**Kick-off: robotic lawn mower for our own grounds fleet**

We look after lawns at housing estates and small parks. We want a battery robotic mower that works inside a buried boundary wire and leaves the clippings on the lawn. We will own the machines and pay for every repair, so wear and access matter as much as purchase price. It is a middle-priced product, and we need 3,000 a year.

**Work**
- Cutting width 290 mm. Cutting height adjustable on site from 30 to 60 mm.
- 3.5 hours of mowing per charge, at 25 m/min or more.
- Slopes up to 40 %, in any direction.
- It must notice rain and return home.

**Fits our sites**
- At most 700 mm long, 620 mm wide and 330 mm high, also while turning, to pass our gaps and benches.
- At most 17 kg, so that one person can lift it into a van.
- Splash protection IP44. It lives outdoors from spring to autumn.
- Our charging stations stay. Two sprung contacts, 182 mm apart, press down on the machine's top 275 mm above the ground. They supply 29.4 V and 3 A for 25.9 V lithium-ion packs. A full charge may take 3 hours.

**People and obstacles**
- It must sense an obstacle that it drives into.
- The blade must stand still within 2 s of somebody pressing a stop on top or lifting the machine. This must also work if the electronics lose power.

**Repairs**
- Blade, drive tyres and battery must each be replaceable in our depots with hand tools, without renewing any other part.

Processes and suppliers are open.

# The design

## What the slope and the charge demand

At the 17 kg limit, a 40 % slope pulls back with 17 × 9.81 × 0.371 = 62 N. On drive wheels of 133 mm radius that is 62 × 0.133 / 2 = 4.1 N m each, or 8.2 N m if one wheel pushes alone. A pack of 25.9 V and 7.5 Ah holds 194 Wh, so 3.5 hours leaves a mean of 55 W for everything.

## Turning without tearing turf

Four fixed wheels steered by speed difference would climb well. But with the front contacts 311 mm ahead of the rear axle, each quarter turn about that axle would drag them about 490 mm sideways over the grass. I use two driven rear wheels, which also steer, and two casters at the nose.

Each wheel gets a bought 42 mm brushless motor with a 150:1 planetary gear, rated 5.7 N m with a 15 N m peak. Climbing on both wheels leaves 2 × (5.7 − 4.1) / 0.133 = 24 N of the rating for drag in grass; one wheel pushing alone fits only the peak. At 35 rpm the mower travels 2π × 0.133 × 35 = 29 m/min.

An aluminium flange carries the gear in the tub's wall. The 12 mm shaft runs in a needle and a ball bearing 12 mm apart. With the whole 167 N of a 17 kg mower on one tyre, 60.5 mm from the needle bearing, the ball bearing takes 167 × 60.5 / 12 = 842 N. Its static rating is only about 1 kN, so a hard drop from a kerb is this drive's weak spot: it needs a larger ball bearing or a wider span. At peak torque the shaft's hexagon, hollow for its M6 bolt, sees about 89 MPa, under a quarter of the 400 MPa or so at which hardened steel yields in shear.

The wheel is glass-filled nylon moulded over a stainless hub, so torque passes from steel to steel at the small hexagon.

## One blade inside a comb

Two blades of 155 mm could also cover the width. For the same 38 m/s at the tips they would need about 4,700 rpm, plus a second motor, cup and seal. One four-pointed blade of 290 mm does it at 2,500 rpm. It is 2 mm of hardened 420 stainless, laser-cut and ground. Its motor is rated 0.38 N m continuously, or 100 W; its heat in the closed cup is to be tested.

A polypropylene guard turns with the height setting and carries 68 fingers. They stand 14.5 mm apart centre to centre and reach 5 mm below the blade.

## Height in less than one turn

The blade motor stands in a sealed cup that screws up and down in the tub. A single-start thread of 8 mm pitch would need 5.6 turns for 45 mm of travel and would wind up the motor's cable. Six starts give a 48 mm lead, so 0.94 turn covers 25 to 70 mm and a cable loop above the cup can follow.

Such a steep thread can creep under vibration. The acetal drum that holds the cup is therefore slit into two jaws, which a spindle draws shut. Its 4 mm hexagon socket is at the tub's right side. Ticks on the guard's rim show each millimetre.

## A shell that feels, and a nose that drops

Contact strips on the nose would sense only where they are fitted, and they tear. Instead the whole shell floats on four rubber mounts and can shift 5 mm. Two magnets under it move over sensors below the lid.

Each caster hangs on an arm that may drop 12 degrees. With the wheels trailing, the casters reach the end of that drop when the frame above them rises about 11 mm. A lever on the pivot shaft moves a magnet past a sensor inside the tub, so lift sensing needs nothing electrical outside.

Uphill, such arms need a heavy nose. I estimate that without ballast they would start to float from about 35 %, which reads as a lift. With the centre of mass about 150 mm up, a 40 % slope then lacks 0.05 × 15.3 × 150 = 115 kg mm about the rear tyres' contact. A stainless bar of 0.74 kg on the lid's front edge, 348 mm ahead of the axle and 181 mm up, adds 0.74 × (348 − 0.4 × 181) = 204 kg mm. Even 1 kg of wheel brakes at axle height would take back only 0.4 × 133 = 53 of that. The rear bumper's mounts and sensor, about 130 mm behind the axle and as high, would take 0.1 × (130 + 0.4 × 130) = 18 for each 0.1 kg. Of the 204 − 115 − 53 = 36 then left, they may use 0.2 kg. The bar lies well above the boundary coils; whether it disturbs them is to be tested.

The shell's four fixings have second jobs. Two stainless domes, 182 mm apart and 275 mm high, are the charging contacts. Two pins behind them sense rain across a 2 mm gap to a steel ring.

## Stopping the blade without power

The stop button carries a magnet, so the lid needs no hole. Its sensor allows running only between 6 and 16 mT. A pressed button, a missing magnet and a broken wire all clear a latch, which drops the main and brake relays. The brake relay's resting contacts put the blade motor on three 0.22 ohm resistors, which need neither supply nor firmware.

## A dry tub, and where its wires run

Tub and lid are ABS with walls of about 3.5 mm. A 3 mm foam gasket is squeezed to 2.1 mm between them, and O-rings or lip seals close the moving parts. The battery lies in front of the cutter and the main board behind it. The boundary coils hang in pockets at the front corners, far from the drive motors.

The main board carries three motor bridges. The blade's has a finned sink on a soft pad that takes up height scatter. A 15 A fuse protects the pack, and a key switch cuts the control supply. Battery, nose and blade leads are tied to bosses. The two leads to the lid are long enough to stand it beside the tub.

## Making 3,000 a year

That number pays for injection moulds, and the housings need their ribs, bosses and curves:
- **Shell, skirts, wheel covers and stop button:** ASA, for sunlight.
- **Bumpers and guard:** polypropylene, which gives under knocks.
- **Cup, arms and wheels:** glass-filled nylon, for stiffness.
- **Tyres:** pressed EPDM.

Moulded walls need draft, so the tub's gearmotor and pivot seats are milled square afterwards. The front arm is symmetrical, so one mould serves both sides. One turned pin serves as caster swivel and caster axle. The forks, rear bar and battery strap are laser-cut and bent, which needs no press tools.

## From bare tub to closed shell, and back

Drives, arms and drum go into the tub first. The cutting unit is screwed down into the drum, then boards and battery follow. The finished lid closes on ten M5 screws in metal inserts; the front two also hold the ballast. Casters, rear bumper, wheels, rear bar, guard and blade come next. The dressed shell goes on last, held by the domes and pins.

The blade comes off from below with four screws. A tyre slides off outward once the cover's eight screws are out, and the wheel stays on. The battery needs the shell and lid off, then two strap screws out and a cable tie opened.

## Verdict on each target

Wheel brakes, a rear bumper that senses contact, stronger output bearings, inserts for the battery strap and a transistor in the charge path are not yet in the model that follows; all must be made before its release.

- **Cutting width, 290 mm:** met by the blade's tip circle; with no collector, clippings stay on the lawn.
- **Cutting height, 30 to 60 mm:** met, 25 to 70 mm. An angled 4 mm key, which reaches the clamp under the shell's flank, must come with each mower.
- **Run time, 3.5 h:** to be tested. It holds only if the mean stays at 55 W, and the blade motor alone can draw more in heavy grass. Holding the wheel brakes open must come out of the same 55 W.
- **Speed, 25 m/min:** met, 29 m/min.
- **Slope, 40 %:** met for peak torque, 4.1 of 15 N m a wheel; whether the rating also covers the grass's drag is to be tested. Across or down the slope, the weight shifts 0.4 × 150 = 60 mm, well inside tyres 214 mm out and casters 311 mm ahead, so it doesn't tip. Straight uphill, the nose ballast adds 204 kg mm where 115 are lacking, so the arms stay loaded at 40 %; as this rests on estimates, it is to be tested. Grip on wet grass is to be tested. So is standing on the slope after a stop: the wheel drivers are then dead and there is no parking brake, so only the drag of gears and motors holds the mower. Each wheel motor needs a spring-applied brake of at least 8.2 / 150 = 0.055 N m, put on once both drives are in, because they enter through the gap between them. Its room and current are to be worked out.
- **Rain:** sensed; the threshold, and how surely the coils follow the wire home, are to be tested.
- **Size:** met. With casters at their worst angle it is 592 mm long and 560 mm wide, and it is 291 mm high, against 700, 620 and 330.
- **Mass, 17 kg:** met as modelled, 15.3 + 0.74 = 16.0 kg with the nose ballast. The wheel brakes and the rear bumper's mounts and sensor must share the 1.0 kg left; whether they can is to be checked once they are sized.
- **IP44:** to be tested, as is weathering; the polypropylene outside needs a UV-stabilised grade.
- **Charging station:** met for position. A diode in the charge path takes a few tenths of a volt from the 29.4 V that seven full cells need, so the pack stays short of full; a transistor that acts as a diode must replace it. The domes' tops lie about level with the shell round them, so the contact itself is to be tested. 7.5 Ah at 3 A takes 2.5 h; the tapering end of the charge is to be tested.
- **Obstacle ahead:** to be tested. Wheels and rear bumper stand outside the shell, so contact there is not felt, and reversing must stay short. That is a miss: the rear bumper, now screwed fast, needs a bump sensor and rubber mounts that also bear a lift by its grip, which are to be worked out. A compass heading that doesn't follow the wheels counts as contact, since a held tyre spins on grass before its motor stalls. Whether that catches every contact at a wheel, and ignores mere slip on a slope, is to be tested.
- **Blade stop, 2 s:** to be tested; I estimate 1.5 to 1.8 s. If power fails, the relays drop and brake the blade by themselves. The lift sensors and, for a lift by the rear grip, the tilt sensor act through the processor, so stopping on a lift depends on working firmware. A watchdog that only the lift check resets clears the latch when the firmware hangs; whether rough ground reads as a lift is to be tested.
- **Repairs:** met for blade and tyres. Locking patches on the blade's screws would wear with use, and so would threads cut in the wheel's nylon. The blade therefore has plain screws, set with fresh threadlocker each time, and the cover's screws run in metal inserts. The battery's foam pad is bonded to the strap and its cable tie is releasable, so neither is renewed with it. The strap's two screws still cut their threads in the tub's ABS, which bear only a limited number of battery changes, so the battery's verdict stays open until metal inserts replace them. That change is slow, and the domes need a special tubular key.
- **Price level:** not costed; moulds, bought parts and assembly must be priced before release.

One more trade-off: the blade ends about 100 mm inside the mower's side, so edges along walls still need trimming.

design.py (build123d, millimetres) builds the pieces and their assembly, and ends with product, the parts list, where each made piece names the folder of its shop programs. Its other words: bodies: what moves as one, the first standing still; joins: how the copies of a body hold; joints: a tree, each at 0 in the pose drawn; holds_by: the pair that keeps a setting, or hand, or load; lifted: off the floor for this move; stops: copies that meet at the end of a range; couples: gears, screws, belts and cables; rolls: how it runs on the floor; springs: their two ends; cables: drawn only; order: each copy with the way it comes from, and how far; show: about six seconds of the product at work; along: threaded on before the wire is fixed; yearly: how many are made in a year; spec: the ratings, loads, sizes and flows of such a product; drives: what moves each axis; unit: two parts of one bought reducer or screw. Part 1 of 4:

FILE: design.py
"""Boundary-wire robotic mower: two driven wheels, two casters on floating arms, one star blade under a comb guard, and a floating shell.

The nose points to -y, the mower's left side to +x, and the drive axle lies above y = 0.
"""

import functools
import math

from build123d import *


SIDES = (1, -1)  # left, right
DRAFT, FINE_DRAFT, PIN_DRAFT = 1, 0.6, 0.5
BOARD_T, LEAD_IN = 1.6, 0.5
COVE_R, THIN_COVE_R, ROOT_R = 1.8, 1.2, 1  # inside corners of the mouldings: between walls of 3.5, between walls of 2.5, and at the roots of ribs and bosses
GATE_ROOM = 0.6  # for the stub that a trimmed gate leaves
SMALL_PILOT, LARGE_PILOT, STEM_PILOT = 2.3, 3.1, 3.3  # for thread-forming screws 2.9, 3.9 and 4
INSERT_D, INSERT_L = 6, 8  # heat-set insert M5
COVER_INSERT_D, COVER_INSERT_L = 4.6, 6  # heat-set insert M3, for the wheel covers

# Shell. A row is an arch: foot (y, z), crown (y, z), half width, and how full it is across and upward.
SHELL_WALL = 3.5
HOOD = [(150, 0, 150, 249, 188, 4.5, 16), (110, 0, 110, 257, 188, 4.2, 16), (55, 0, 55, 267, 187, 3.6, 14), (-10, 0, -15, 274, 186, 3.1, 11.5), (-65, 0, -90, 279, 185, 2.8, 10),
        (-108, 0, -165, 280, 184, 2.7, 9), (-142, 0, -235, 277, 183, 2.6, 8.5), (-165, -3, -295, 269, 182, 2.5, 8.5), (-180, -8, -340, 257, 181, 2.4, 8.5), (-190, -14, -372, 238, 180, 2.2, 8.5),
        (-196, -21, -393, 209, 180, 1.8, 8), (-200, -28, -402, 170, 180, 1.55, 7.2), (-202, -35, -401, 128, 180, 1.55, 7.2), (-203, -42, -394, 85, 180, 1.55, 7.2), (-204, -50, -384, 35, 180, 1.55, 7.2)]
FRONT_FENDER_X, REAR_FENDER_X = 190, 235
FRONT_FENDER = [(-150, 30, -150, 143, 68, 2.6, 8), (-185, 30, -185, 168, 68, 2.6, 8), (-220, 30, -230, 191, 68, 2.6, 8), (-250, 30, -275, 204, 67, 2.5, 7.5), (-270, 28, -313, 206, 65, 2.4, 7),
                (-283, 24, -347, 196, 61, 2.2, 5.5), (-292, 18, -373, 175, 57, 2, 4.2), (-297, 10, -389, 142, 54, 2, 3.6), (-299, 2, -394, 105, 54, 2, 3.4), (-300, -8, -397, 65, 54, 2, 3.4)]
REAR_FENDER = [(120, 60, 145, 228, 68, 3, 16), (90, 60, 110, 249, 68, 3, 16), (58, 60, 66, 269, 68, 3, 15), (25, 60, 20, 280, 68, 3, 14), (-5, 60, -35, 284, 68, 3, 13), (-30, 58, -86, 273, 68, 3, 12),
               (-48, 52, -127, 251, 68, 3, 12), (-60, 42, -158, 216, 68, 3, 12), (-66, 30, -177, 168, 68, 3, 12), (-69, 16, -184, 115, 68, 3, 12), (-70, 0, -187, 55, 68, 3, 12)]
FLANK_X, FLANK_Z, FLANK_LEAN = 234, 75, 0.02
FRONT_CREASE_R, REAR_CREASE_R, BLEND_R = 5, 3.5, 8
ARCH_X = 212  # outside this the wheel arches are cut, inside it the nose's rim
NOSE_RIM = [(0, 60), (100, 60), (132, 72), (150, 102)]  # (x, z)
NOSE_BEAD, BEAD_WIDE = [(98, 63), (126, 71), (126, 55)], 4.5  # (x, z); it stiffens the rim from inside
CASTER_ROOM = [(86.5, 45), (86, 60), (82.5, 70), (76, 80), (66, 90), (52, 97)]  # (r, z) about each swivel: the tyre's sweep, the shell's shift and sag, and 3 of air
FLANK_RIB_Y, FLANK_RIB_DEEP, FLANK_RIB_Z = -185, 16, (86, 200)
LOBE_SWEEP = [(178, 99), (204, 105), (224, 116), (240, 140)]
LOBE_RIM = [(-386, 102), (-376, 114), (-371, 137)]  # (y, z), as the two arches
FRONT_ARCH = [(-371, 137), (-362, 155), (-346, 172), (-324, 179), (-298, 174), (-273, 158), (-252, 131), (-239, 107), (-221, 86), (-197, 76), (-170, 74), (-145, 81)]
REAR_ARCH = [(-145, 81), (-143.5, 108), (-142, 134), (-139, 166), (-125, 204), (-98, 236), (-58, 261), (-10, 272), (35, 270), (80, 250), (135, 200), (200, 140)]  # its front edge leans 3 degrees for the mould's shut-off
TAIL = [(0, 125), (100, 120), (172, 107), (208, 78), (245, 22)]  # (x, y)
NOSE_RIDGE = [(-386, 45), (-395, 70), (-401, 90), (-406, 120), (-408, 150), (-407, 181), (-400, 207), (-388, 229), (-373, 245), (-352, 258)]
SPINE_RIDGE = [(-320, 268), (-270, 278.5), (-230, 282.5), (-185, 285), (-135, 285.5)]
TAIL_RIDGE = [(-55, 279), (0, 274.7), (60, 268.4), (100, 261), (130, 255)]
RIDGE_TOP, SPINE_TOP, TAIL_TOP, RIDGE_DEPTH, RIDGE_FLARE = 15, 9, 7, 14, 0.45
STRIP_FROM, STRIP_TO, STRIP_WIDE, STRIP_HIGH = 0.19, 0.955, 13, 7  # along the nose ridge
BADGE_Y, BADGE_Z, BADGE_TILT = -335, 269, 18
BADGE = [(0, 32), (23, 25), (33, -19), (0, -31), (-33, -19), (-23, 25)]
BADGE_T, BADGE_BAND, WHEEL_BADGE_SCALE, PAD_EDGE_R = 2, 0.14, 0.5, 1.5
SLOT_X, SLOT_LEDGE = 16, 2.5
SLOTS = [(91, -387.3, 205, 24, 8, 21), (83, -395.5, 174, 21, 8, 5), (75, -397, 144, 19, 7, -2), (68, -395.6, 116, 17, 6, -6), (62, -391.6, 89, 15, 5, -14)]  # outer end, y, z, height, yaw, lean
MESH_T, MESH_HOLE, MESH_PITCH, MESH_ROW = 0.6, 2.8, 4.6, 3.9  # flat plates in the curved nose
NOSE_RIBS, NOSE_RIB_T = (20, 48, 76, 108), 2
NOSE_RIB = [(-420, 60), (-372, 60), (-384, 130), (-392, 168), (-420, 168)]
DOME_AT, PIN_AT = (91, -186), (91, -9)
WELL_D, WELL_EDGE_R, DOME_FLOOR, PIN_FLOOR = 44, 1.2, 257.25, 264.25
DRAIN_D, DRAIN_R = 3, 18.6  # in each well's floor
DOME_D, DOME_H, DOME_EDGE = 38, 18, 10
PIN_D, PIN_H, PIN_SOCKET, PIN_SOCKET_L = 18, 27, 3, 4
RAIN_RING_D, RAIN_GAP, RAIN_RING_T = 36, 2, 0.8  # a drop bridges the gap between pin and ring
TAB_WIDE, TAB_L, TAB_X = 4.8, 12, 19  # the ring's blade for a 4.8 x 0.8 receptacle, DIN 46244
STUD_SPIGOT_D, STUD_HOLE_D, COLLAR_WALL = 12, 12.4, 3  # domes and pins reach through the shell and bear on their terminals
STUD_TAP, STUD_DRILL, KEY_FLATS, FLATS_FROM = 9.5, 12, 34, 4  # M6 in domes and pins, and the flats for the domes' tubular key
STOP_Y, STOP_FLOOR, STOP_TRAVEL = -94, 269, 6
BEZEL_D, BEZEL_H, BEZEL_SCREW_R, LAND_D, LAND_H = 92, 10.5, 35, 112, 1
BEZEL_DRAIN_R = 16
BUTTON_D, BUTTON_H, BUTTON_STEM_D, BUTTON_STEM_L = 44, 15, 9, 24
STOP_MAGNET_D, STOP_MAGNET_T, STOP_WASHER_T = 15, 4, 1  # south pole down: +12 mT at the stop sensor when the button is up, +27 when it is down
STOP_SPRING_D, STOP_SPRING_WIRE, STOP_SPRING_L, STOP_SPRING_FREE, STOP_SEAT = 18, 1, 14, 23, -1.5
FEELER_X, FEELER_D, FEELER_Z, SHELL_SHIFT = 61, 14, 236, 5  # magnet posts that run in rings on the lid
FEELER_RING_H, GUSSET_R = 8, 26
BUMPER_NOSE = [(0, -414), (10, -412.5), (20, -410.3), (34, -409), (80, -403), (120, -395), (149, -385)]  # it swells round the nose ridge
BUMPER_LOBE = [(149, -385), (165, -398), (188, -405), (210, -401), (226, -389), (234, -368)]
BUMPER_TOP = [(0, 72), (54, 72), (64, 80), (108, 80), (130, 136), (260, 136)]  # (x, z)
BUMPER_WALL, BUMPER_GAP = 3, 0.2
BUMPER_RIBS, BUMPER_RIB_PITCH = 17, 16.5
BUMPER_LIP_Y, BUMPER_LIP_YAW, BUMPER_LIP_L, BUMPER_LIP_HALF = -396, 5, 11, 138  # the top wall thins to a lip on the shell
BUMPER_SCREWS, BUMPER_PILOTS = [(2 * BUMPER_RIB_PITCH, -380.5, 66.5), (5 * BUMPER_RIB_PITCH, -377, 74.5), (190, -387, 130.5)], (26, 22, 14.5)  # where their heads bear, and how deep the holes go
SKIRT = [(-249, 127), (-225, 131), (-198, 139), (-172, 151), (-145, 169)]
SKIRT_RIM = [(-145, 83), (-170, 76), (-197, 78), (-220, 88), (-237, 107), (-249, 127)]
SKIRT_T, SKIRT_SCREWS = 4, [(-222, 115), (-160, 95), (-160, 142)]

# Tub and lid
TUB_WALL, TUB_HALF, TUB_FRONT, TUB_REAR, TUB_CORNER = 3.5, 158.5, -334, 118, 45
FLOOR_Z, RIM_Z, FLOOR_EDGE_R = 99, 167.1, 6
FLOOR_TOP = FLOOR_Z + TUB_WALL
FLANGE_Z, FLANGE_OUT, GROOVE_IN, GROOVE_OUT, GROOVE_R = 161.5, 10.5, 0.2, 7.7, 0.6  # rim, outward from the floor's outline
GASKET_T, GASKET_SQUEEZED = 3, 2.1
LUG_D, LUG_OUT = 12, 13.7
BALLAST = (190, 25, 20)  # it lies on the lid's front edge and keeps the arms loaded uphill
LUGS = [(s * x, y) for x, y in [(84, TUB_FRONT - LUG_OUT), (TUB_HALF + LUG_OUT, -280), (TUB_HALF + LUG_OUT, -142), (TUB_HALF + LUG_OUT, 55), (45, TUB_REAR + LUG_OUT)] for s in SIDES]
SUMP_MOUTH = [(62, -324), (125, -324), (139, -312), (139, -247), (92, -247), (62, -268)]
SUMP_FOOT, SUMP_Z = [(86, -321), (123, -321), (136, -310), (136, -275), (100, -275), (86, -284)], 81
ROUND_SUMPS, ROUND_SUMP_D, ROUND_SUMP_FLAT = [(-305, 78), (89, 82)], 42, 18  # (y, z); the flat faces the blade
PAD_X, PAD_STOCK, PAD_CUTTER_D, INNER_LEAD = 155, 0.9, 16, 30  # milled seats inside the side walls, and the angle that leads O-ring and bush into them
BOSS_Z = FLOOR_TOP + 12  # boards, drum and strap lie here
LID_Z, LID_HALF, LID_FRONT, LID_REAR, LID_CORNER, LID_EDGE_R = 233, 135, -300, 66, 50, 10
LID_FOOT = RIM_Z + TUB_WALL
LID_ROOF = LID_Z - TUB_WALL
MOUNTS = [(s * x, y) for x, y in (DOME_AT, PIN_AT) for s in SIDES]
MOUNT_FLATS, MOUNT_WAIST, MOUNT_H, MOUNT_PLATE, MOUNT_STUD, MOUNT_TAP = 27, 13, 20, 2, 12, 7.5
MOUNT_LIP_X, MOUNT_LIP_L, MOUNT_LIP_H = MOUNT_FLATS / 2 + 1.4, 14, 1.7  # lips on lid and shell hold the hexagons, so that tightening doesn't twist the rubber
TERMINAL_Z, TERMINAL_T, TERMINAL_L, LOCK_WASHER_T = LID_Z + MOUNT_H, 0.75, 23, 1.6
SPIGOT_Z = TERMINAL_Z + TERMINAL_T + LOCK_WASHER_T
WELLS = list(zip(MOUNTS, (DOME_FLOOR, DOME_FLOOR, PIN_FLOOR, PIN_FLOOR)))
SMALL_CORD, SMALL_SEAT, MOUNT_SEAL_D, GEAR_SEAL_D = 1.5, 1.15, 10.2, 7  # O-rings round the screws that pass through lid and output flange
GLAND_X, GLAND_D, GLAND_H, VENT_Y, VENT_D = 104, 20, 22, -245, 12
GLAND_SEAL, GLAND_WIRES = (16, 10, 20), {"dome": (2.4, (0, -3.5)), "pin": (1.8, (3, 2)), "ring": (1.8, (-3, 2))}  # the seal's diameter and ends; each wire's diameter and hole
KEY_X, KEY_D, KEY_BODY_L, SLOPE_T = -84, 19, 30, 3.25  # the key switch beside the screen, and the wall that it is clamped in
SCREEN, SCREEN_CORNER, SCREEN_BODY, SCREEN_WINDOW, SCREEN_POSTS = (132, 64, 2.5), 10, (96, 44, 6), (104, 52), (84, 32, 10)
SCREEN_TAPE_T = 1  # double-sided acrylic foam tape bonds and seals the cover glass, and lets the lid expand under it
REAR_BUMPER = [(0, 172), (85, 170), (215, 163), (233, 155), (246, 142), (180, 144), (166, 145), (160, 135), (164, 112), (165, 88)]  # grip and wings are one moulding
REAR_BUMPER_Z, REAR_BUMPER_TOP, GRIP_HALF, GRIP_TOP, GRIP_RIBS = 113, 138, 82, 152, (0, 24, 48, 72)
REAR_BUMPER_SCREWS = [(s * x, y) for x, y in [(151, 117), (100, 130)] for s in SIDES]
SCRAPER_X, SCRAPER_Y, WING_HOLES = 183, 121, [(s * 155, 155) for s in SIDES]
BAR_PATH = [(149.5, 56), (118, 56), (35, 83), (20, 59)]
BAR_T, BAR_R, BAR_Z, BAR_FOOT, BAR_FOOT_Y = 2.5, 2.5, 70, 23, 91
BAR_SCREWS = [(s * 139, y) for s in SIDES for y in (67, 83)]

# Drive wheels; sizes along the axle run outward from the tub's seat
AXLE_Z = 133
GEAR_D, GEAR_L, WHEEL_MOTOR_L, GEAR_RATIO, GEAR_SCREW_R = 42, 52, 54, 150, 15.5
FLANGE_D, FLANGE_T, FLANGE_SCREW_R = 58, 9, 25
COUNTERBORE_D, COUNTERBORE_L = 6.4, 3.5  # for the gear screws, ISO 4762 M3
COLLAR_D, COLLAR_L, COLLAR_GROOVE = 40, 21, (36.8, 0.9, 3.4)
SHAFT_D, SHAFT_HEX, SHAFT_END, HEX_FROM, HEX_TO = 12, 10, 51, 36, 49
JOURNAL_D = SHAFT_D - 0.04  # beyond the needles: the 6801 slides on and is bonded with anaerobic retaining compound, so that no press force passes through the gear
WHEEL_HUB_FLATS, WHEEL_HUB_GROOVE = 19, (17, 37, 40)  # the steel hub that the wheel is moulded over
SEAL_D, SEAL_L, BALL_D, BALL_L, NEEDLE_D = 22, 7.5, 21, 5, 15.96  # seats of the seal, the 6801 and the HK1210
NEEDLE_AT, GEAR_PILOT_D = 3 - FLANGE_T, 14  # the HK1210's shoulder, and the bore behind it that centres the gear
BALL_SEAT_D = BALL_D - 0.01  # K7: the outer ring stands still, between its shoulder and the seal
HUB_AT, DISH_AT, TYRE_AT, WEB_AT, COVER_AT = 23, 31, 33, 76, 85
WHEEL_R, TYRE_WIDE, TREAD_DEEP, TYRE_BAND, TYRE_WEB, TREAD_COUNT = 133, 53, 5, 14, 5, 28
DISH_R, WHEEL_WALL = 87, 3.5
COVER_R, COVER_T, COVER_SCREW_R, COVER_RIBS, CAP_R, CAP_H = 109, 3, 96.5, 16, 26, 4
CAP_SEAM, CAP_NOTCH = 0.8, (6, 3)
COVER_GRIP = WEB_AT + 0.85 * TYRE_WEB  # its edge squeezes the tyre's web

# Cutting unit
BLADE_Y, CUT_HEIGHT, CUT_LOW, CUT_HIGH = -111, 45, 25, 70
BLADE_D, BLADE_T, BLADE_TIP, BLADE_VALLEY, BLADE_VALLEY_R, BLADE_SCREW_R, BLADE_TURN = 290, 2, 10, 43, 26, 10, 38
BEVEL_L, BEVEL_ANGLE, BEVEL_LAND, TIP_HOLLOW_R = 55, 25, 0.3, 11
HUB_D, HUB_L, SLINGER_D, SPIGOT_D, SET_SCREW_AT, HUB_TAP, HUB_DRILL = 30, 20, 46, 10, 11, 10, 12.5
MOTOR_D, MOTOR_L, MOTOR_PILOT_D, MOTOR_SCREW_R, MOTOR_SHAFT_D, MOTOR_FLAT = 57, 75, 25, 19, 8, 3.5
CUP_Z = CUT_HEIGHT + 26
CUP_R, CUP_H, CUP_FLOOR, CUP_COLLAR_R = 45, 110, 3.5, 52
THREAD_LEAD, THREAD_STARTS, THREAD_DEEP, THREAD_ROOT, THREAD_CREST, THREAD_FROM, THREAD_COUNT, THREAD_HALF = 48, 6, 3, 4.6, 2, 60, 6, 34
DRUM_TOP, DRUM_LUG_Z, DRUM_LUG_L, DRUM_SCREW_R = CUP_Z + CUP_H - (CUT_HEIGHT - CUT_LOW), 153.5, 14, 60
CLAMP_Y, CLAMP_Z, CLAMP_SLIT, JAW_FOOT, JAW_SLOT, JAW_ROOT = -57, 150, 3, 140, 2.5, 8  # a T-slot frees two jaws at the drum's top; y from the blade's axis
EAR_T, EAR_RIB, EAR_HALF, EAR_OUT, EAR_GAPS = 5.5, 3, 30, 6.5, (8.1, 10.4)  # the jaws' ears; their ribs hold the nut and the washer
SPINDLE_D, SPINDLE_STUD, SPINDLE_SOCKET, SPINDLE_BOSS_D, SPINDLE_BOSS_X = 8, 22, 4, 14, 172  # the clamp's spindle, worked with a hexagon key from the right side
SPINDLE_GROOVE = (5.7, 12, 14)  # O-ring 5.5 x 1.5: diameter, and from the spindle's outer end
TICK_DEEP, LONG_TICK_DEEP, LONG_TICK_EVERY = 0.5, 1.4, 5  # on the guard's rim, one for each millimetre of height
CUP_SEAL_R, CUP_SEAL_Z, SEAL_RING_Z, SEAL_RING_T = 47.5, 99.5, 103, 1.5
THREAD_FOOT = SEAL_RING_Z + SEAL_RING_T + 0.7 - (CUP_Z - (CUT_HEIGHT - CUT_LOW))  # the thread ends flat, clear of the seal ring at the lowest cut
MOTOR_SEAL_R, MOTOR_GROOVE = 25, (2.7, 1.5)  # O-ring 48 x 2 under the motor
GUARD_R, GUARD_T, GUARD_DROP, GUARD_CENTRE_R, GUARD_HOLE_D, GUARD_SCREW_R = 161, 3, 7, 62, 50, 37
POCKETS, POCKET_IN, POCKET_OUT, SPOKE = 8, 72, 134, 22
FINGERS, FINGER_D, FINGER_ROOT_D, FINGER_L = 68, 4.5, 8, 21

# Front arms and casters
ARM_X, PIVOT_Y, PIVOT_Z, ARM_HALF, ARM_DROP = 201, -251, 130, 11, 12
SWIVEL_Y, TRAIL, CASTER_X, CASTER_R, CASTER_WIDE, CASTER_EDGE_R, CASTER_SCREW_R = -341, 30, 205, 47, 52, 42.5, 29.5
ARM = [(-107, -26), (-107, -1), (-38, -1), (-8, 18), (9, 18), (18, 7), (18, -28), (-15, -28)]  # (y, z) from the pivot
ARM_TRUSS = [(-70, -26), (-70, -1), (-58, -1), (-46, -26), (-31, 3), (-16, -28), (0, 0), (-31, 3)]
PIVOT_STUD_D, PIVOT_STUD_L = 6, 11  # the nuts bottom on the ends of the squares
PIVOT_D, PIVOT_FLATS, PIVOT_BOSS_D, PIVOT_BOSS_X, BUSH_SEAT_D, LEVER_HALF = 10, 8.2, 18, 188.8, 11.92, 10
LEVER_X, BELLOWS_X = PAD_X - 1.2 - LEVER_HALF, PAD_X + 11.5
LEVER_TOE, LEVER_FINGER, LEVER_FINGER_R = (40, -18), (-40, -9), 7
FORK_Z, FORK_T, FORK_R, FORK_OUT, FORK_EYE_R, FORK_HALF = 102, 3, 5, 36, 17.5, 15
FORK_FRONT, FORK_BACK = [(-10, -26), (2, -41), (14, -55)], [(36, -39), (27, -30), (19, -21)]
PIN_SHOULDER_D, PIN_SHOULDER_L, BEARING_D, BEARING_BORE, BEARING_L, BEARING_SPAN = 12, 15, 22, 8, 7, 21  # 608
PIN_L = PIN_SHOULDER_L + BEARING_SPAN + BEARING_L
BEARING_SEAT_D, SEAT_STOCK = BEARING_D - 0.04, 0.25  # bored after moulding; the pin draws each pair against its shoulders

# Battery and boards
BATTERY, BATTERY_Y, CELL_D = (132, 72, 58), -219, 18.4
STRAP_T, STRAP_WIDE, STRAP_SCREW_X, STRAP_HOLE_D, PAD_T, PAD_SQUEEZED = 2, 30, 84, 4.5, 3, 2
MAIN_BOARD, MAIN_Y = (250, 86), 67
MAIN_HOLES = [(x, -36) for x in (-118, -62, -27, 118)] + [(62, -9)] + [(x, 36) for x in (-118, -40, 40, 118)]
NOSE_BOARD, NOSE_Y, NOSE_HOLES = (276, 28), -298, [(x, 0) for x in (-122, -44, 44, 122)]
LID_BOARD, LID_BOARD_Y, LID_BOARD_Z = (168, 64), -76, LID_ROOF - 8.5 - BOARD_T
LID_HOLES = [(s * x, y) for x, y in ((51, -18), (77, 25)) for s in SIDES]
DISPLAY_BOARD, DISPLAY_HOLES = (92, 40), [(a * SCREEN_POSTS[0] / 2, b * SCREEN_POSTS[1] / 2) for a in SIDES for b in SIDES]
MAIN_PLUGS = {"left motor": (98, -34), "left Hall": (82, -34), "blade motor": (8, -34), "blade Hall": (-10, -34), "right motor": (-82, -34), "right Hall": (-98, -34),
              "battery": (98, 35), "thermistor": (80, 36), "lid power": (62, 35), "lid signal": (-18, 37), "nose": (-70, 37)}
LID_PLUGS = {"left contacts": (75, 2), "right contacts": (-75, 2), "lid power": (54, 24), "key": (30, 24), "display": (-26, 24), "lid signal": (-54, 24)}
DRIVERS, DRIVER, SINK = {"left": (98, -9), "blade": (10, -9), "right": (-82, -9)}, (15.9, 11, 3.5), (14, 14, 10)
BLADE_SINK, SINK_BASE, SINK_FINS, SINK_FIN_T = (56, 30, 35), 5, 8, 1.4  # 180 cm2, about 7 K/W in still air
THERMAL_PAD, THERMAL_PAD_SQUEEZED = (16, 11, 1.5), 1  # it takes up the scatter in height between the blade's driver and the sink's spacers
SINK_SPACER_L = DRIVER[2] + THERMAL_PAD_SQUEEZED
SINK_PITCH = (BLADE_SINK[0] - SINK_FIN_T) / (SINK_FINS - 1)
SINK_SCREWS = [(DRIVERS["blade"][0] + s * 2 * SINK_PITCH, DRIVERS["blade"][1]) for s in SIDES]
NOSE_PLUG, DISPLAY_PLUG, COIL_X = (-22, 4), (0, -12), 104
TIES = {"battery": (108, BLADE_Y, 8), "nose": (-88, BLADE_Y, 4.4), "blade": (13, -19, 8)}  # each cable tie's boss, and the bundle in it
TIE_WIDE, TIE_T, TIE_HEAD, TIE_HOLE, TIE_EYE_T = 3.6, 1.2, (6.4, 8.8, 4.6), 4.4, 1.8


def tan(angle):
    return math.tan(math.radians(angle))


def polar(r, angle):
    return r * math.cos(math.radians(angle)), r * math.sin(math.radians(angle))


def circle_of(r, count, start=0):
    return [polar(r, start + 360 * k / count) for k in range(count)]


def both(half):
    """An outline's half from its centre outward, with its mirror image before it."""
    return [(-a, b) for a, b in half[::-1] if a] + list(half)


def taper(d, z0, z1, draft=DRAFT):
    """A round of diameter d at z0 that widens by the draft toward z1."""
    at, length = Plane((0, 0, z0), z_dir=(0, 0, z1 - z0)), abs(z1 - z0)
    return Solid.make_cone(d / 2, d / 2 + length * tan(draft), length, at) if draft else Solid.make_cylinder(d / 2, length, at)


def rod(d, z0, z1):
    return taper(d, z0, z1, 0)


def pilot(d, mouth, end):
    """A cored hole that narrows from its mouth."""
    return taper(d, mouth, end, -PIN_DRAFT)


def spun(*profile):
    """A body of revolution about z from (r, z); a third number rounds that corner."""
    with BuildPart() as part:
        with BuildSketch(Plane.XZ) as section:
            Polygon(*[corner[:2] for corner in profile], align=None)
            for r, z, radius in (corner for corner in profile if len(corner) > 2):
                fillet(section.vertices().sort_by_distance((r, z))[0], radius)
        revolve(axis=Axis.Z)
    return part.part


def post(d, top, foot, draft=DRAFT):
    """A boss of diameter d at its top, which runs into its floor with a radius."""
    r, sunk = d / 2 + abs(top - foot) * tan(draft), foot - math.copysign(0.5, top - foot)
    return spun((0, top), (d / 2, top), (r, foot, ROOT_R), (r + ROOT_R + 0.1, foot), (r + ROOT_R + 0.1, sunk), (0, sunk))


def drilled(d, z0, z1):
    """A drilled hole with the cone of a 140 degree drill."""
    return spun((0, z0), (d / 2, z0), (d / 2, z1), (0, z1 + math.copysign(d / 2 * tan(20), z1 - z0)))


def mouth(d, z, way):
    """The lead-in of a bore that starts at z and runs that way."""
    return taper(d + 2 * LEAD_IN, z, z + way * LEAD_IN, -45)


def rib(a, b, thick, z0, z1):
    """A wall from a to b, so thick at z0, that thins toward z1."""
    a, b = Vector(a), Vector(b)
    with BuildPart() as part:
        with BuildSketch(Plane((a + b) / 2 + Vector(0, 0, z0), x_dir=b - a, z_dir=(0, 0, z1 - z0))):
            Rectangle((b - a).length, thick)
        extrude(amount=abs(z1 - z0), taper=FINE_DRAFT)
    return part.part


def blunted(face, r):
    """The face with its outer corners rounded, also where they lie close together."""
    return Face(face.outer_wire().offset_2d(-r).offset_2d(r))


def level(part, z):
    """The edges that lie at that height."""
    return part.edges().filter_by(lambda e: all(abs((e @ k).Z - z) < 0.001 for k in (0, 0.5, 1)))


def islands(part, z):
    """The edges round whatever stands on, or is sunk in, the largest flat at that height."""
    flat = part.faces().filter_by(Plane.XY).filter_by_position(Axis.Z, z - 0.001, z + 0.001).sort_by(SortBy.AREA)[-1]
    return [edge for wire in flat.inner_wires() for edge in wire.edges()]


def floor_rib(a, b, thick, foot, top):
    """A rib that runs into its floor with a radius."""
    a, b = Vector(a), Vector(b)
    margin = (b - a).normalized() * (ROOT_R + 0.1)
    with BuildPart() as part:
        add([rib(a, b, thick, foot, top), rib(a - margin, b + margin, thick + 2 * margin.length, foot, foot - math.copysign(0.5, top - foot))])
        fillet(islands(part, foot), ROOT_R)
    return part.part


def across(side, x, y, z):
    """A place on that side whose z points outward and whose y points up."""
    return Plane((side * x, y, z), x_dir=(0, side, 0), z_dir=(side, 0, 0)).location


def under(x, y, z):
    return Location((x, y, z), (180, 0, 0))


# ---------------------------------------------------------------- shell

def arch(x, y0, z0, y1, z1, half, across_power, up_power):
    points = []
    for c, s in (polar(1, 180 * k / 16) for k in range(17)):
        low, high = 0.5, 1.5
        for _ in range(40):
            r = (low + high) / 2
            low, high = (r, high) if abs(r * c) ** across_power + abs(r * s) ** up_power < 1 else (low, r)
        points.append(Vector(x + half * r * c, y0 + (y1 - y0) * r * s, z0 + (z1 - z0) * r * s))
    return Wire([Edge.make_spline(points, parameters=list(range(17))), Edge.make_line(points[-1], points[0])])


def swell(rows, x, wall):
    """A smooth body through a fan of arches, one wall inside them."""
    arches = []
    for k, (y0, z0, y1, z1, half, *form) in enumerate(rows):
        a, b = rows[max(k - 1, 0)], rows[min(k + 1, len(rows) - 1)]
        along, up = Vector(b[2] - a[2], b[3] - a[3]).normalized(), Vector(y1 - y0, z1 - z0).normalized()
        past = along * (0.4 * wall * ((k == len(rows) - 1) - (k == 0)))
        crown = Vector(y1, z1) - up * (wall / abs(along.cross(up).Z)) + past
        arches.append(arch(x, y0 + past.X, z0 + past.Y - wall, crown.X, crown.Y, half - wall, *form))
    return Solid.make_loft(arches)


def fender(rows, x, wall, foot, crease_r):
    with BuildPart() as part:
        add(swell(rows, x, wall))
        split(bisect_by=Plane((FLANK_X - wall, 0, FLANK_Z), z_dir=(1, 0, FLANK_LEAN)), keep=Keep.BOTTOM)
        if foot:
            split(bisect_by=Plane.XY.offset(foot - wall))
        fillet(part.edges().filter_by(lambda e: e.bounding_box().min.X > FLANK_X - wall - 6).sort_by(SortBy.LENGTH)[-1], COVE_R if wall else crease_r)
    return part.part


@functools.cache
def skin(wall=0):
    """Hood and four fenders as one solid; with a wall, the room under them."""
    with BuildPart() as side:
        add(fender(FRONT_FENDER, FRONT_FENDER_X, wall, 70, FRONT_CREASE_R))
        add(fender(REAR_FENDER, REAR_FENDER_X, wall, None, REAR_CREASE_R))
    with BuildPart() as whole:
        add(swell(HOOD, 0, wall))
        split(bisect_by=Plane.XY.offset(45 - wall))
        add(side.part)
        fillet(whole.edges().filter_by(lambda e: 140 < e.center().X < 190 and e.center().Z > 150 and e.length > 150), BLEND_R + 1.5 * wall)
        split(bisect_by=Plane.YZ)
        mirror(about=Plane.YZ)
    return whole.part


def caster_room():
    with BuildPart() as room:
        with BuildSketch(Plane.XZ):
            with BuildLine():
                Spline(*CASTER_ROOM)
                Polyline(CASTER_ROOM[-1], (0, CASTER_ROOM[-1][1]), (0, CASTER_ROOM[0][1]), CASTER_ROOM[0])
            make_face()
        revolve(axis=Axis.Z)
        split(bisect_by=Plane.XZ)
    return room.part


@functools.cache
def below_rim():
    """All that lies under and behind the shell's edge."""
    low, far, wide = 0, 450, 280
    with BuildPart() as below:
        with BuildSketch(Plane.YZ.offset(ARCH_X)):
            with BuildLine():
                Spline(*LOBE_RIM, tangents=((1, 0), (0.15, 1)))
                Spline(*FRONT_ARCH)
                Spline(*REAR_ARCH)
                Polyline(REAR_ARCH[-1], (REAR_ARCH[-1][0], low), (-far, low), (-far, LOBE_RIM[0][1]), LOBE_RIM[0])
            make_face()
        extrude(amount=wide - ARCH_X)
        with BuildSketch(Plane.XZ.offset(far)):
            with BuildLine():
                Spline(*LOBE_SWEEP)
                Polyline(LOBE_SWEEP[-1], (wide, LOBE_SWEEP[-1][1]), (wide, low), (LOBE_SWEEP[0][0], low), LOBE_SWEEP[0])
            make_face()
        extrude(amount=-far - FRONT_ARCH[1][0])
        mirror(about=Plane.YZ)
        with BuildSketch(Plane.XZ.offset(far)):
            with BuildLine():
                Spline(*NOSE_RIM[1:], tangents=((1, 0), (0.3, 1)))
                Polyline(NOSE_RIM[-1], (ARCH_X, NOSE_RIM[-1][1]), (ARCH_X, low), (0, low), *NOSE_RIM[:2])
            make_face()
            mirror(about=Plane.YZ)
        extrude(amount=-far - REAR_ARCH[-1][0])
        with BuildSketch(Plane.XY.offset(low)):
            with BuildLine():
                Spline(*both(TAIL))
                x, y = TAIL[-1]
                Polyline((x, y), (wide, y), (wide, REAR_ARCH[-1][0]), (-wide, REAR_ARCH[-1][0]), (-wide, y), (-x, y))
            make_face()
        extrude(amount=320)
        with Locations(*[(s * ARM_X, SWIVEL_Y) for s in SIDES]):
            add(caster_room())
    return below.part


def crest(points):
    return Edge.make_spline([(0, y, z) for y, z in points])


def square_to(path, at):
    """The plane across a ridge: its x is opposite to the mower's, its y points out of the shell."""
    return Plane(path @ at, x_dir=(-1, 0, 0), z_dir=path % at)


def ridge(points, top, wall=0, edge_r=0):
    path, half = crest(points), top / 2 - 0.6 * wall
    with BuildPart() as part:
        with BuildSketch(square_to(path, 0)) as section:
            foot = half + RIDGE_FLARE * RIDGE_DEPTH
            Polygon((-half, -wall), (-foot, -wall - RIDGE_DEPTH), (foot, -wall - RIDGE_DEPTH), (half, -wall), align=None)
            if edge_r:
                fillet(section.vertices().group_by(Axis.Y)[-1], edge_r)
        sweep(path=path)
    return part.part


BADGE_PLANE = Plane((0, BADGE_Y, BADGE_Z), x_dir=(1, 0, 0), z_dir=(0, -tan(BADGE_TILT), 1))


def badge_pad(wall=0):
    size = 1.06 - wall / 30
    top = [BADGE_PLANE.from_local_coords((size * x, size * y, -wall)) for x, y in BADGE]
    foot = [BADGE_PLANE.from_local_coords((1.2 * size * x, 1.2 * size * y, -wall)) - Vector(0, 0, 28) for x, y in BADGE]
    with BuildPart() as pad:
        add(Solid.make_loft([Wire.make_polygon(foot), Wire.make_polygon(top)], ruled=True))
        if not wall:
            fillet(pad.edges() - pad.faces().sort_by(Axis.Z)[0].edges(), PAD_EDGE_R)
    return pad.part


def stop_land(wall=0):
    """The low ring round the bezel, which follows the hood."""
    with BuildPart() as land:
        add(Pos(0, STOP_Y) * taper(LAND_D + 8 - 2 * wall, STOP_FLOOR + 3 - wall, STOP_FLOOR + 15, -30))
        add(Pos(0, 0, LAND_H) * skin(wall), mode=Mode.INTERSECT)
    return land.part


def slot_plane(slot, side=1):
    end, y, z, _, yaw, lean = slot
    return Plane((side * (SLOT_X + end) / 2, y, z), x_dir=(side, tan(yaw), 0), z_dir=(side * tan(yaw), -1, tan(lean)))


def slot_outline(slot, inset):
    end, _, _, high, _, lean = slot
    high = high / math.cos(math.radians(lean)) - 2 * inset
    with BuildSketch() as outline:
        Rectangle(end - SLOT_X - 2 * inset, high)
        fillet(outline.vertices().group_by(Axis.X)[-1], high / 2 - 0.5)
        fillet(outline.vertices().group_by(Axis.X)[0], 4.5 - inset)
    return outline.sketch


def flank_plane(side=1):
    """On the flank's outer face; its x is the mower's y, its y the height."""
    return Plane((side * (FLANK_X + FLANK_LEAN * FLANK_Z), 0, 0), x_dir=(0, side, 0), z_dir=(side, 0, FLANK_LEAN))


def along_y(x, y, z):
    return Plane((x, y, z), x_dir=(1, 0, 0), z_dir=(0, 1, 0)).location


def well_r(z):
    return WELL_D / 2 - 1.5 + (z - DOME_FLOOR) * tan(6.5)


def mount_lips(z0, z1):
    return [rib((s * MOUNT_LIP_X, -MOUNT_LIP_L / 2), (s * MOUNT_LIP_X, MOUNT_LIP_L / 2), 2.4, z0, z1) for s in SIDES]


def mount_seat(floor):
    """Under a well: the collar and ribs that stand on the mount's plate. The terminal's tail leaves through the notch toward +y."""
    under_well = floor - SHELL_WALL
    with BuildPart() as seat:
        add(taper(STUD_HOLE_D + 2 * COLLAR_WALL, TERMINAL_Z, under_well + 1))
        add(rib((0, 0), (0, STUD_HOLE_D), 4, TERMINAL_Z, TERMINAL_Z + TERMINAL_T), mode=Mode.SUBTRACT)
        add([rib((-MOUNT_LIP_X, 0), (MOUNT_LIP_X, 0), 2.4, under_well + 1, TERMINAL_Z), *mount_lips(under_well + 1, TERMINAL_Z - MOUNT_LIP_H)])
        add(taper(2 * well_r(floor) + 6.2, under_well, floor + 30, 6.5))
    return seat.part


def toward_gland(x, y, z=0):
    """A mount's place, with its +y toward the gland."""
    return Location((x, y, z), (0, 0, 180 * (y > STOP_Y)))


@functools.cache
def shell_openings():
    """Wells, slots and screw holes, sunk from outside."""
    cutters = []
    for (x, y), floor in WELLS:
        r, low = STUD_HOLE_D / 2, TERMINAL_Z - 1
        cutters.append(Pos(x, y) * spun((0, low), (r, low), (r + (floor - DOME_FLOOR) * tan(DRAFT), floor), (well_r(floor), floor, THIN_COVE_R), (well_r(DOME_FLOOR + 30), DOME_FLOOR + 30), (0, DOME_FLOOR + 30)))
        cutters.append(Pos(x + math.copysign(DRAIN_R + well_r(floor) - well_r(DOME_FLOOR), x), y) * rod(DRAIN_D, floor - 4, floor + 1))
    cutters += [Pos(s * (PIN_AT[0] - TAB_X), PIN_AT[1]) * rib((0, -TAB_WIDE / 2 - 0.6), (0, TAB_WIDE / 2 + 0.6), 2.8, PIN_FLOOR + 1, PIN_FLOOR - 4) for s in SIDES]
    with BuildPart() as stop:
        add(taper(BEZEL_D + 0.4, STOP_FLOOR, STOP_FLOOR + 25))
        add(rod(BUTTON_D + 7, STOP_FLOOR - 4, STOP_FLOOR))
        with PolarLocations(BEZEL_SCREW_R, 3, 90):
            add(rod(3.3, STOP_FLOOR - 4, STOP_FLOOR))
    cutters.append(Pos(0, STOP_Y) * stop.part)
    for side in SIDES:
        for slot in SLOTS:
            with BuildPart() as window:
                extrude(slot_plane(slot, side) * slot_outline(slot, 0), 12, dir=(0, -1, 0))
                extrude(slot_plane(slot, side) * slot_outline(slot, SLOT_LEDGE), 4, dir=(0, 1, 0))
            cutters.append(window.part)
        cutters += [along_y(side * x, y, z) * taper(3.3, 0.5, -14, FINE_DRAFT) for x, y, z in BUMPER_SCREWS]
        cutters += [across(side, FLANK_X, y, z) * rod(6.9, -6, 2) for y, z in SKIRT_SCREWS]
    return cutters


def well_rims(part):
    """Where the four wells meet the hood."""
    return part.edges().filter_by(lambda e: e.geom_type != GeomType.CIRCLE and e.length > 2 * WELL_D and min(math.dist(at, tuple(e.center())[:2]) for at in MOUNTS) < WELL_D / 2 + 5)


@functools.cache
def shell_outside():
    with BuildPart() as guard:  # the raised arcs that keep branches off the stop button
        for turn, span, high in ((-90, 110, 15), (90, 22, 12.5)):
            with BuildSketch(Plane.XZ.rotated((0, 0, turn - span / 2))):
                r = BEZEL_D / 2
                Polygon((r - 1, STOP_FLOOR + 4), (r + 6.5, STOP_FLOOR + 4), (r + 3.5, STOP_FLOOR + high), (r - 1, STOP_FLOOR + high), align=None)
            revolve(axis=Axis.Z, revolution_arc=span)
        fillet(guard.edges().filter_by(lambda e: e.center().Z > STOP_FLOOR + 5 and math.hypot((e @ 0.5).X, (e @ 0.5).Y) > BEZEL_D / 2), WELL_EDGE_R)
    with BuildPart() as outside:
        add([skin(), stop_land()])
        add([ridge(NOSE_RIDGE, RIDGE_TOP), ridge(SPINE_RIDGE, SPINE_TOP, edge_r=4), ridge(TAIL_RIDGE, TAIL_TOP, edge_r=3), badge_pad(), Pos(0, STOP_Y) * guard.part])
        add(shell_openings(), mode=Mode.SUBTRACT)
        fillet(well_rims(outside), WELL_EDGE_R)
    return outside.part


@functools.cache
def shell_room():
    fittings = [toward_gland(x, y) * mount_seat(floor) for (x, y), floor in WELLS]
    with BuildPart() as bead:
        with BuildSketch(Plane.XZ.offset(-FRONT_ARCH[2][0])):
            Polygon(*both(NOSE_BEAD), align=None)
        extrude(amount=70)
        add(Pos(0, BEAD_WIDE) * skin(SHELL_WALL), mode=Mode.SUBTRACT)
    fittings.append(bead.part)
    stop_wall_r = BEZEL_D / 2 + 3.2
    fittings.append(Pos(0, STOP_Y) * taper(2 * stop_wall_r, STOP_FLOOR - 3, STOP_FLOOR + 25))
    for side in SIDES:
        with BuildPart() as feeler:
            low = LID_Z + FEELER_RING_H + 2
            add([rib((0, -GUSSET_R), (0, GUSSET_R), 2.8, 285, low), rib((0, 0), (side * GUSSET_R, 0), 2.8, 285, low)])
            add(spun((0, low), (FEELER_D / 2 - 1, low), (GUSSET_R - 1, 285), (0, 285)), mode=Mode.INTERSECT)
            add(taper(FEELER_D, FEELER_Z, 285, FINE_DRAFT))
            add([rod(10.1, FEELER_Z, FEELER_Z + 3), taper(8.6, FEELER_Z + 3, 273, -FINE_DRAFT)], mode=Mode.SUBTRACT)
        fittings.append(Pos(side * FEELER_X, STOP_Y) * feeler.part)
        fittings += [along_y(side * x, y, z) * taper(9, 0, -12, 3) for x, y, z in BUMPER_SCREWS]
        fittings.append(rib((side * (FLANK_X - FLANK_RIB_DEEP), FLANK_RIB_Y), (side * (FLANK_X + 5), FLANK_RIB_Y), 3.8, *FLANK_RIB_Z[::-1]))
        for x in NOSE_RIBS:
            with BuildPart() as stiffener:
                with BuildSketch(Plane.XZ.offset(-NOSE_RIB[1][0])):
                    with Locations((side * x, 115)):
                        Rectangle(0.7 * NOSE_RIB_T, 120)
                extrude(amount=40, taper=-FINE_DRAFT)
                with BuildSketch(Plane.YZ):
                    Polygon(*NOSE_RIB, align=None)
                extrude(amount=TUB_HALF, both=True, mode=Mode.INTERSECT)
            fittings.append(stiffener.part)
    with BuildPart() as room:
        add([skin(SHELL_WALL), stop_land(SHELL_WALL)])
        add([ridge(NOSE_RIDGE, RIDGE_TOP, SHELL_WALL), ridge(SPINE_RIDGE, SPINE_TOP, SHELL_WALL), ridge(TAIL_RIDGE, TAIL_TOP, SHELL_WALL), badge_pad(SHELL_WALL)])
        add(fittings, mode=Mode.SUBTRACT)
        stop_well = room.edges().filter_by(lambda e: e.geom_type != GeomType.LINE and e.center().Z > STOP_FLOOR and all(abs(math.dist((0, STOP_Y), tuple(e @ k)[:2]) - stop_wall_r) < 0.5 for k in (0, 0.5, 1)))
        fillet(well_rims(room) + stop_well, THIN_COVE_R)
    return room.part

def make_shell():
    with BuildPart() as shell:
        add(shell_outside())
        add(below_rim(), mode=Mode.SUBTRACT)
        add(shell_room(), mode=Mode.SUBTRACT)
    return shell.part


def mesh_holes(slot):
    """Staggered rows of holes that keep a web to the edge."""
    outline = slot_outline(slot, 0.3 + MESH_HOLE / 2 + 0.9).face()
    grid = [((column + row % 2 / 2) * MESH_PITCH, row * MESH_ROW) for row in range(-3, 4) for column in range(-9, 10)]
    return [at for at in grid if outline.is_inside(at)]


def mesh_outline(slot):
    with BuildSketch() as outline:
        add(slot_outline(slot, 0.3))
        with Locations(*mesh_holes(slot)):
            Circle(MESH_HOLE / 2, mode=Mode.SUBTRACT)
    return outline.sketch


def mesh(slot):
    with BuildPart() as plate:
        extrude(mesh_outline(slot), MESH_T)
    return plate.part


def make_top_mesh():
    return mesh(SLOTS[0])


def make_upper_mesh():
    return mesh(SLOTS[1])


def make_middle_mesh():
    return mesh(SLOTS[2])


def make_lower_mesh():
    return mesh(SLOTS[3])


def make_bottom_mesh():
    return mesh(SLOTS[4])


def make_nose_strip():
    path, steps = crest(NOSE_RIDGE), 20
    with BuildPart() as strip:
        for k in range(steps + 1):
            full = (1 - (2 * k / steps - 1) ** 6) * 0.6 + 0.4  # it runs out low and narrow
            half = STRIP_WIDE / 2 * (0.5 + full / 2)
            with BuildSketch(square_to(path, STRIP_FROM + (STRIP_TO - STRIP_FROM) * k / steps)):
                with BuildLine():
                    Spline((half, 0.02), (0, STRIP_HIGH * full), (-half, 0.02), tangents=((-0.1, 1), (-0.1, -1)), tangent_scalars=(1.4, 1.4))
                    Line((-half, 0.02), (half, 0.02))
                make_face()
        loft()
    return strip.part


def shield(size):
    high, inner = BADGE_T * size ** 0.5, 1 - BADGE_BAND / size ** 0.4
    with BuildPart() as frame:
        for foot, top, mode in ((1, 0.98, Mode.ADD), (inner, inner + 0.02, Mode.SUBTRACT)):
            for z, part in ((0, foot), (high, top)):
                with BuildSketch(Plane.XY.offset(z)):
                    Polygon(*[(size * part * x, size * part * y) for x, y in BADGE], align=None)
            loft(ruled=True, mode=mode)
    return frame.part


def make_badge():
    return shield(1)


def make_wheel_badge():
    return shield(WHEEL_BADGE_SCALE)


def bumper_front(wall):
    with BuildSketch() as front:
        top = both([(x + 0.7 * wall * bool(x), z - wall) for x, z in BUMPER_TOP][1:])
        Polygon(*top, (top[-1][0], 0), (top[0][0], 0), align=None)
        fillet(front.vertices().filter_by(lambda v: abs(v.X) < 200), 6)
    return front.sketch


def bumper_body(wall):
    """The front bumper before the shell is taken from it; with a wall, its hollow."""
    with BuildPart() as body:
        for z, lean in ((50, -0.8), (140, 1.2)):
            with BuildSketch(Plane.XY.offset(z)):
                with BuildLine():
                    nose = [(x, y + wall + lean) for x, y in BUMPER_NOSE]
                    lobe = [nose[-1]] + [(x - (wall + lean) * (x - FRONT_FENDER_X) / 44, y + wall + lean) for x, y in BUMPER_LOBE[1:]]
                    Spline(*nose, tangents=((1, 0), (1, 0.42)))
                    Spline(*lobe)
                    Polyline(lobe[-1], (lobe[-1][0] - 10, -350 + wall), (0, -350 + wall), nose[0])
                make_face()
                mirror(about=Plane.YZ)
        loft(ruled=True)
        extrude(Plane.XZ * bumper_front(wall), 450, dir=(0, -1, 0), mode=Mode.INTERSECT)
    return body.part


@functools.cache
def bumper_outside():
    with BuildPart() as outside:
        add(bumper_body(0))
        top = outside.edges().filter_by(lambda e: e.center().Y < -372 and e.center().Z > 70 and abs(e.tangent_at(0.5).X) > 0.15)
        fillet(top, BUMPER_WALL)
    return outside.part


@functools.cache
def bumper_room():
    with BuildPart() as lip:
        start = Plane((0, BUMPER_LIP_Y, 0), x_dir=polar(1, BUMPER_LIP_YAW), z_dir=polar(1, BUMPER_LIP_YAW - 90))
        loft([start * bumper_front(BUMPER_WALL + 0.6), start.offset(-BUMPER_LIP_L) * bumper_front(0.3)], ruled=True)
        split(bisect_by=Plane.YZ)
        split(bisect_by=Plane.YZ.offset(BUMPER_LIP_HALF), keep=Keep.BOTTOM)
        split(bisect_by=Plane.XY.offset(NOSE_RIM[0][1] - 5))
        mirror(about=Plane.YZ)
    with BuildPart() as room:
        add([bumper_body(BUMPER_WALL), lip.part])
        with GridLocations(BUMPER_RIB_PITCH, 0, BUMPER_RIBS, 1):
            add(rib((0, -420), (0, -345), 2.8, 136, 55), mode=Mode.SUBTRACT)
        add([rib((s * x, -420), (s * x, -345), 6, z + 5, z - 3) for x, _, z in BUMPER_SCREWS for s in SIDES], mode=Mode.SUBTRACT)
    return room.part


@functools.cache
def bumper_seat():
    """The shell's nose as the bumper lies on it, with the pilot holes."""
    with BuildPart() as seat:
        add(Pos(0, -BUMPER_GAP) * skin())
        add(ridge(NOSE_RIDGE, RIDGE_TOP, -0.4))
        add([along_y(s * x, y, z) * pilot(SMALL_PILOT + 0.1, 0, -deep) for (x, y, z), deep in zip(BUMPER_SCREWS, BUMPER_PILOTS) for s in SIDES])
    return seat.part


def make_front_bumper():
    with BuildPart() as bumper:
        add(bumper_outside())
        add(bumper_room(), mode=Mode.SUBTRACT)
        add(below_rim(), mode=Mode.SUBTRACT)
        add(bumper_seat(), mode=Mode.SUBTRACT)
    return bumper.part


def skirt(side):
    with BuildPart() as pad:
        for z, inset in ((0, 1), (SKIRT_T / 2, 0.998), (SKIRT_T, 0.965)):
            with BuildSketch(Plane.XY.offset(z)):
                with BuildLine():
                    top, rim = ([(side * (-190 + inset * (y + 190)), 115 + inset * (h - 115)) for y, h in edge] for edge in (SKIRT, SKIRT_RIM))
                    Spline(*top)
                    Line(top[-1], rim[0])
                    Spline(*rim)
                make_face()
        loft(ruled=True)
        with Locations(*[(side * y, z) for y, z in SKIRT_SCREWS]):
            add(taper(6.2, -SHELL_WALL, 0))
            add(pilot(SMALL_PILOT, -SHELL_WALL, SKIRT_T - 1.2), mode=Mode.SUBTRACT)
    return pad.part


def make_left_skirt():
    return skirt(1)


def make_right_skirt():
    return skirt(-1)


def key_flats(low):
    return [Pos(-DOME_D / 2, y, low) * Solid.make_box(DOME_D, DOME_D, DOME_H) for y in (KEY_FLATS / 2, -KEY_FLATS / 2 - DOME_D)]


def stud_spigot(floor):
    """(r, z) from the end that presses on the lock washer up to a dome's or a pin's seat."""
    r, end = STUD_SPIGOT_D / 2, SPIGOT_Z - floor
    return [(r - 0.3, end), (r, end + 0.3), (r, 0)]


def stud_hole(floor):
    end, seat = SPIGOT_Z - floor, DOME_FLOOR - floor
    return [rod(6, end, seat + STUD_TAP), drilled(5, end, seat + STUD_DRILL)]


def make_charging_dome():
    spigot = stud_spigot(DOME_FLOOR)
    with BuildPart() as dome:
        with BuildSketch(Plane.XZ):
            with BuildLine():
                Polyline((0, DOME_H), (0, spigot[0][1]), *spigot, (DOME_D / 2, 0), (DOME_D / 2, DOME_EDGE))
                TangentArc((0, DOME_H), (DOME_D / 2, DOME_EDGE), tangent=(1, 0))
            make_face()
        revolve(axis=Axis.Z)
        add([*stud_hole(DOME_FLOOR), *key_flats(FLATS_FROM)], mode=Mode.SUBTRACT)
    return dome.part


PIN_PROFILE = [(PIN_D / 2 - 1, PIN_H), (PIN_D / 2, PIN_H - 1), (PIN_D / 2, 0)]
CHIP_ROOM = 1.5  # under a broached socket


def key_socket(flats, mouth, floor):
    return [hexagon(flats, *sorted((mouth, floor))), drilled(flats, mouth, floor + math.copysign(CHIP_ROOM, floor - mouth))]


def make_rain_pin():
    spigot = stud_spigot(PIN_FLOOR)
    with BuildPart() as pin:
        add(spun((0, PIN_H), *PIN_PROFILE, *spigot[::-1], (0, spigot[0][1])))
        add([*stud_hole(PIN_FLOOR), *key_socket(PIN_SOCKET, PIN_H, PIN_H - PIN_SOCKET_L)], mode=Mode.SUBTRACT)
    return pin.part


TAB_BEND_X = TAB_X - 1.5 * RAIN_RING_T


def rain_ring_outline(tab_end):
    with BuildSketch() as outline:
        Circle(RAIN_RING_D / 2)
        with Locations((TAB_BEND_X - 1, 0)):  # reliefs beside the bend
            Rectangle(4, TAB_WIDE + 2.4, align=(Align.MIN, Align.CENTER), mode=Mode.SUBTRACT)
        Rectangle(tab_end, TAB_WIDE, align=(Align.MIN, Align.CENTER))
        Circle(PIN_D / 2 + RAIN_GAP, mode=Mode.SUBTRACT)
    return outline.sketch


def make_rain_ring():
    t = RAIN_RING_T
    with BuildPart() as electrode:
        extrude(rain_ring_outline(TAB_BEND_X), t)
        add(bend(Plane((TAB_BEND_X, TAB_WIDE / 2, -t), x_dir=(1, 0, 0), z_dir=(0, -1, 0)), t, t, TAB_WIDE))
        with Locations((TAB_X, 0, -t)):
            Box(t, TAB_WIDE, TAB_L - t, align=(Align.CENTER, Align.CENTER, Align.MAX))
    return electrode.part


def make_stop_bezel():
    r, well, guide = BEZEL_D / 2, BUTTON_D / 2 + 0.4, BUTTON_STEM_D / 2 + 0.25
    with BuildPart() as bezel:
        add(spun((r, 0), (r - 0.2, BEZEL_H - 0.6), (r - 0.8, BEZEL_H), (well + 0.2, BEZEL_H), (well, STOP_SEAT, THIN_COVE_R), (guide + 2.8, STOP_SEAT), (guide + 2.4, STOP_SEAT + 2), (guide + 0.3, STOP_SEAT + 2),
                 (guide, -BUTTON_STEM_L), (guide + 2, -BUTTON_STEM_L), (guide + 2.4, STOP_SEAT - 2.5, THIN_COVE_R), (well + 2.2, STOP_SEAT - 2.5, THIN_COVE_R + 2.2),
                 (well + 2.4, BEZEL_H - 2.5, THIN_COVE_R), (r - 2.4, BEZEL_H - 2.5, THIN_COVE_R), (r - 2.2, 0)))
        with PolarLocations(BEZEL_SCREW_R, 3, 90):
            add(taper(6, 0, BEZEL_H - 1))
        fillet(bezel.edges(Select.NEW), ROOT_R)
        with PolarLocations(BEZEL_SCREW_R, 3, 90):
            add(pilot(SMALL_PILOT, 0, BEZEL_H - 2.5), mode=Mode.SUBTRACT)
        split(bisect_by=Plane((r - GATE_ROOM, 0, 0), z_dir=(1, 0, tan(DRAFT))), keep=Keep.BOTTOM)  # the gate stands on a flat of the rim, clear of the shell
        with PolarLocations(BEZEL_DRAIN_R, 2, 90):
            add(rod(DRAIN_D, STOP_SEAT - 2.5, STOP_SEAT), mode=Mode.SUBTRACT)
    return bezel.part


def make_stop_button():
    r, roof, hem = BUTTON_D / 2, STOP_SEAT + STOP_SPRING_L, STOP_SEAT + STOP_TRAVEL
    with BuildPart() as button:
        add(taper(BUTTON_D, hem, BUTTON_H, -DRAFT))
        fillet(button.edges().sort_by(Axis.Z)[-1], 3)
        chamfer(button.edges().sort_by(Axis.Z)[0], LEAD_IN)  # it clears the round corner of the bezel's well
        add(taper(2 * r - 4.4, hem, roof, -2), mode=Mode.SUBTRACT)
        add(taper(BUTTON_STEM_D, -BUTTON_STEM_L, roof, FINE_DRAFT))
        fillet(level(button, roof), THIN_COVE_R)
        add(pilot(STEM_PILOT, -BUTTON_STEM_L, roof - 1), mode=Mode.SUBTRACT)
    return button.part


def make_stop_spring():
    return ring(STOP_SPRING_D - 2 * STOP_SPRING_WIRE, STOP_SPRING_D, STOP_SPRING_L)


# ---------------------------------------------------------------- tub and lid

def plan(grow, z, half=TUB_HALF, front=TUB_FRONT, rear=TUB_REAR, corner=TUB_CORNER):
    """The floor's outline, grown outward, at that height."""
    with BuildSketch(Plane((0, (front + rear) / 2, z))) as outline:
        RectangleRounded(2 * (half + grow), rear - front + 2 * grow, corner + grow)
    return outline.sketch


def sump(side, wall):
    with BuildPart() as body:
        for corners, z in ((SUMP_FOOT, SUMP_Z), (SUMP_MOUTH, FLOOR_Z)):
            with BuildSketch(Plane.XY.offset(z + wall)) as outline:
                Polygon(*[(side * x, y) for x, y in corners], align=None)
                if wall:
                    offset(amount=-0.75 * wall, kind=Kind.INTERSECTION)
                fillet(outline.vertices(), 6 - 0.75 * wall)
        loft(ruled=True)
        if wall:
            fillet(level(body, SUMP_Z + wall), THIN_COVE_R)
    return body.part


def round_sump(y, z, wall):
    with BuildPart() as body:
        with BuildSketch(Plane((0, y, FLOOR_Z + wall))):
            Circle(ROUND_SUMP_D / 2 - 0.95 * wall)
            with Locations((0, math.copysign(ROUND_SUMP_FLAT - 0.95 * wall + ROUND_SUMP_D / 2, BLADE_Y - y))):
                Rectangle(ROUND_SUMP_D, ROUND_SUMP_D, mode=Mode.SUBTRACT)
        extrude(amount=z - FLOOR_Z, taper=3)
        fillet(body.faces().sort_by(Axis.Z)[0].edges(), COVE_R if wall else 2)
    return body.part


def boss(d, hole, top=BOSS_Z, foot=FLOOR_TOP):
    return post(d, top, foot) - pilot(hole, top, foot)


def lever_drop():
    """Where the float lever's finger lands when the arm hangs."""
    at = Vector(0, *LEVER_FINGER).rotate(Axis.X, ARM_DROP)
    return PIVOT_Y + at.Y, PIVOT_Z + at.Z - LEVER_FINGER_R


SEATS = [(0, FLANGE_D + 4, FLANGE_Z), (PIVOT_Y, PIVOT_BOSS_D + 4, PIVOT_Z + 11)]  # of gearmotor and arm pivot: y, width, top
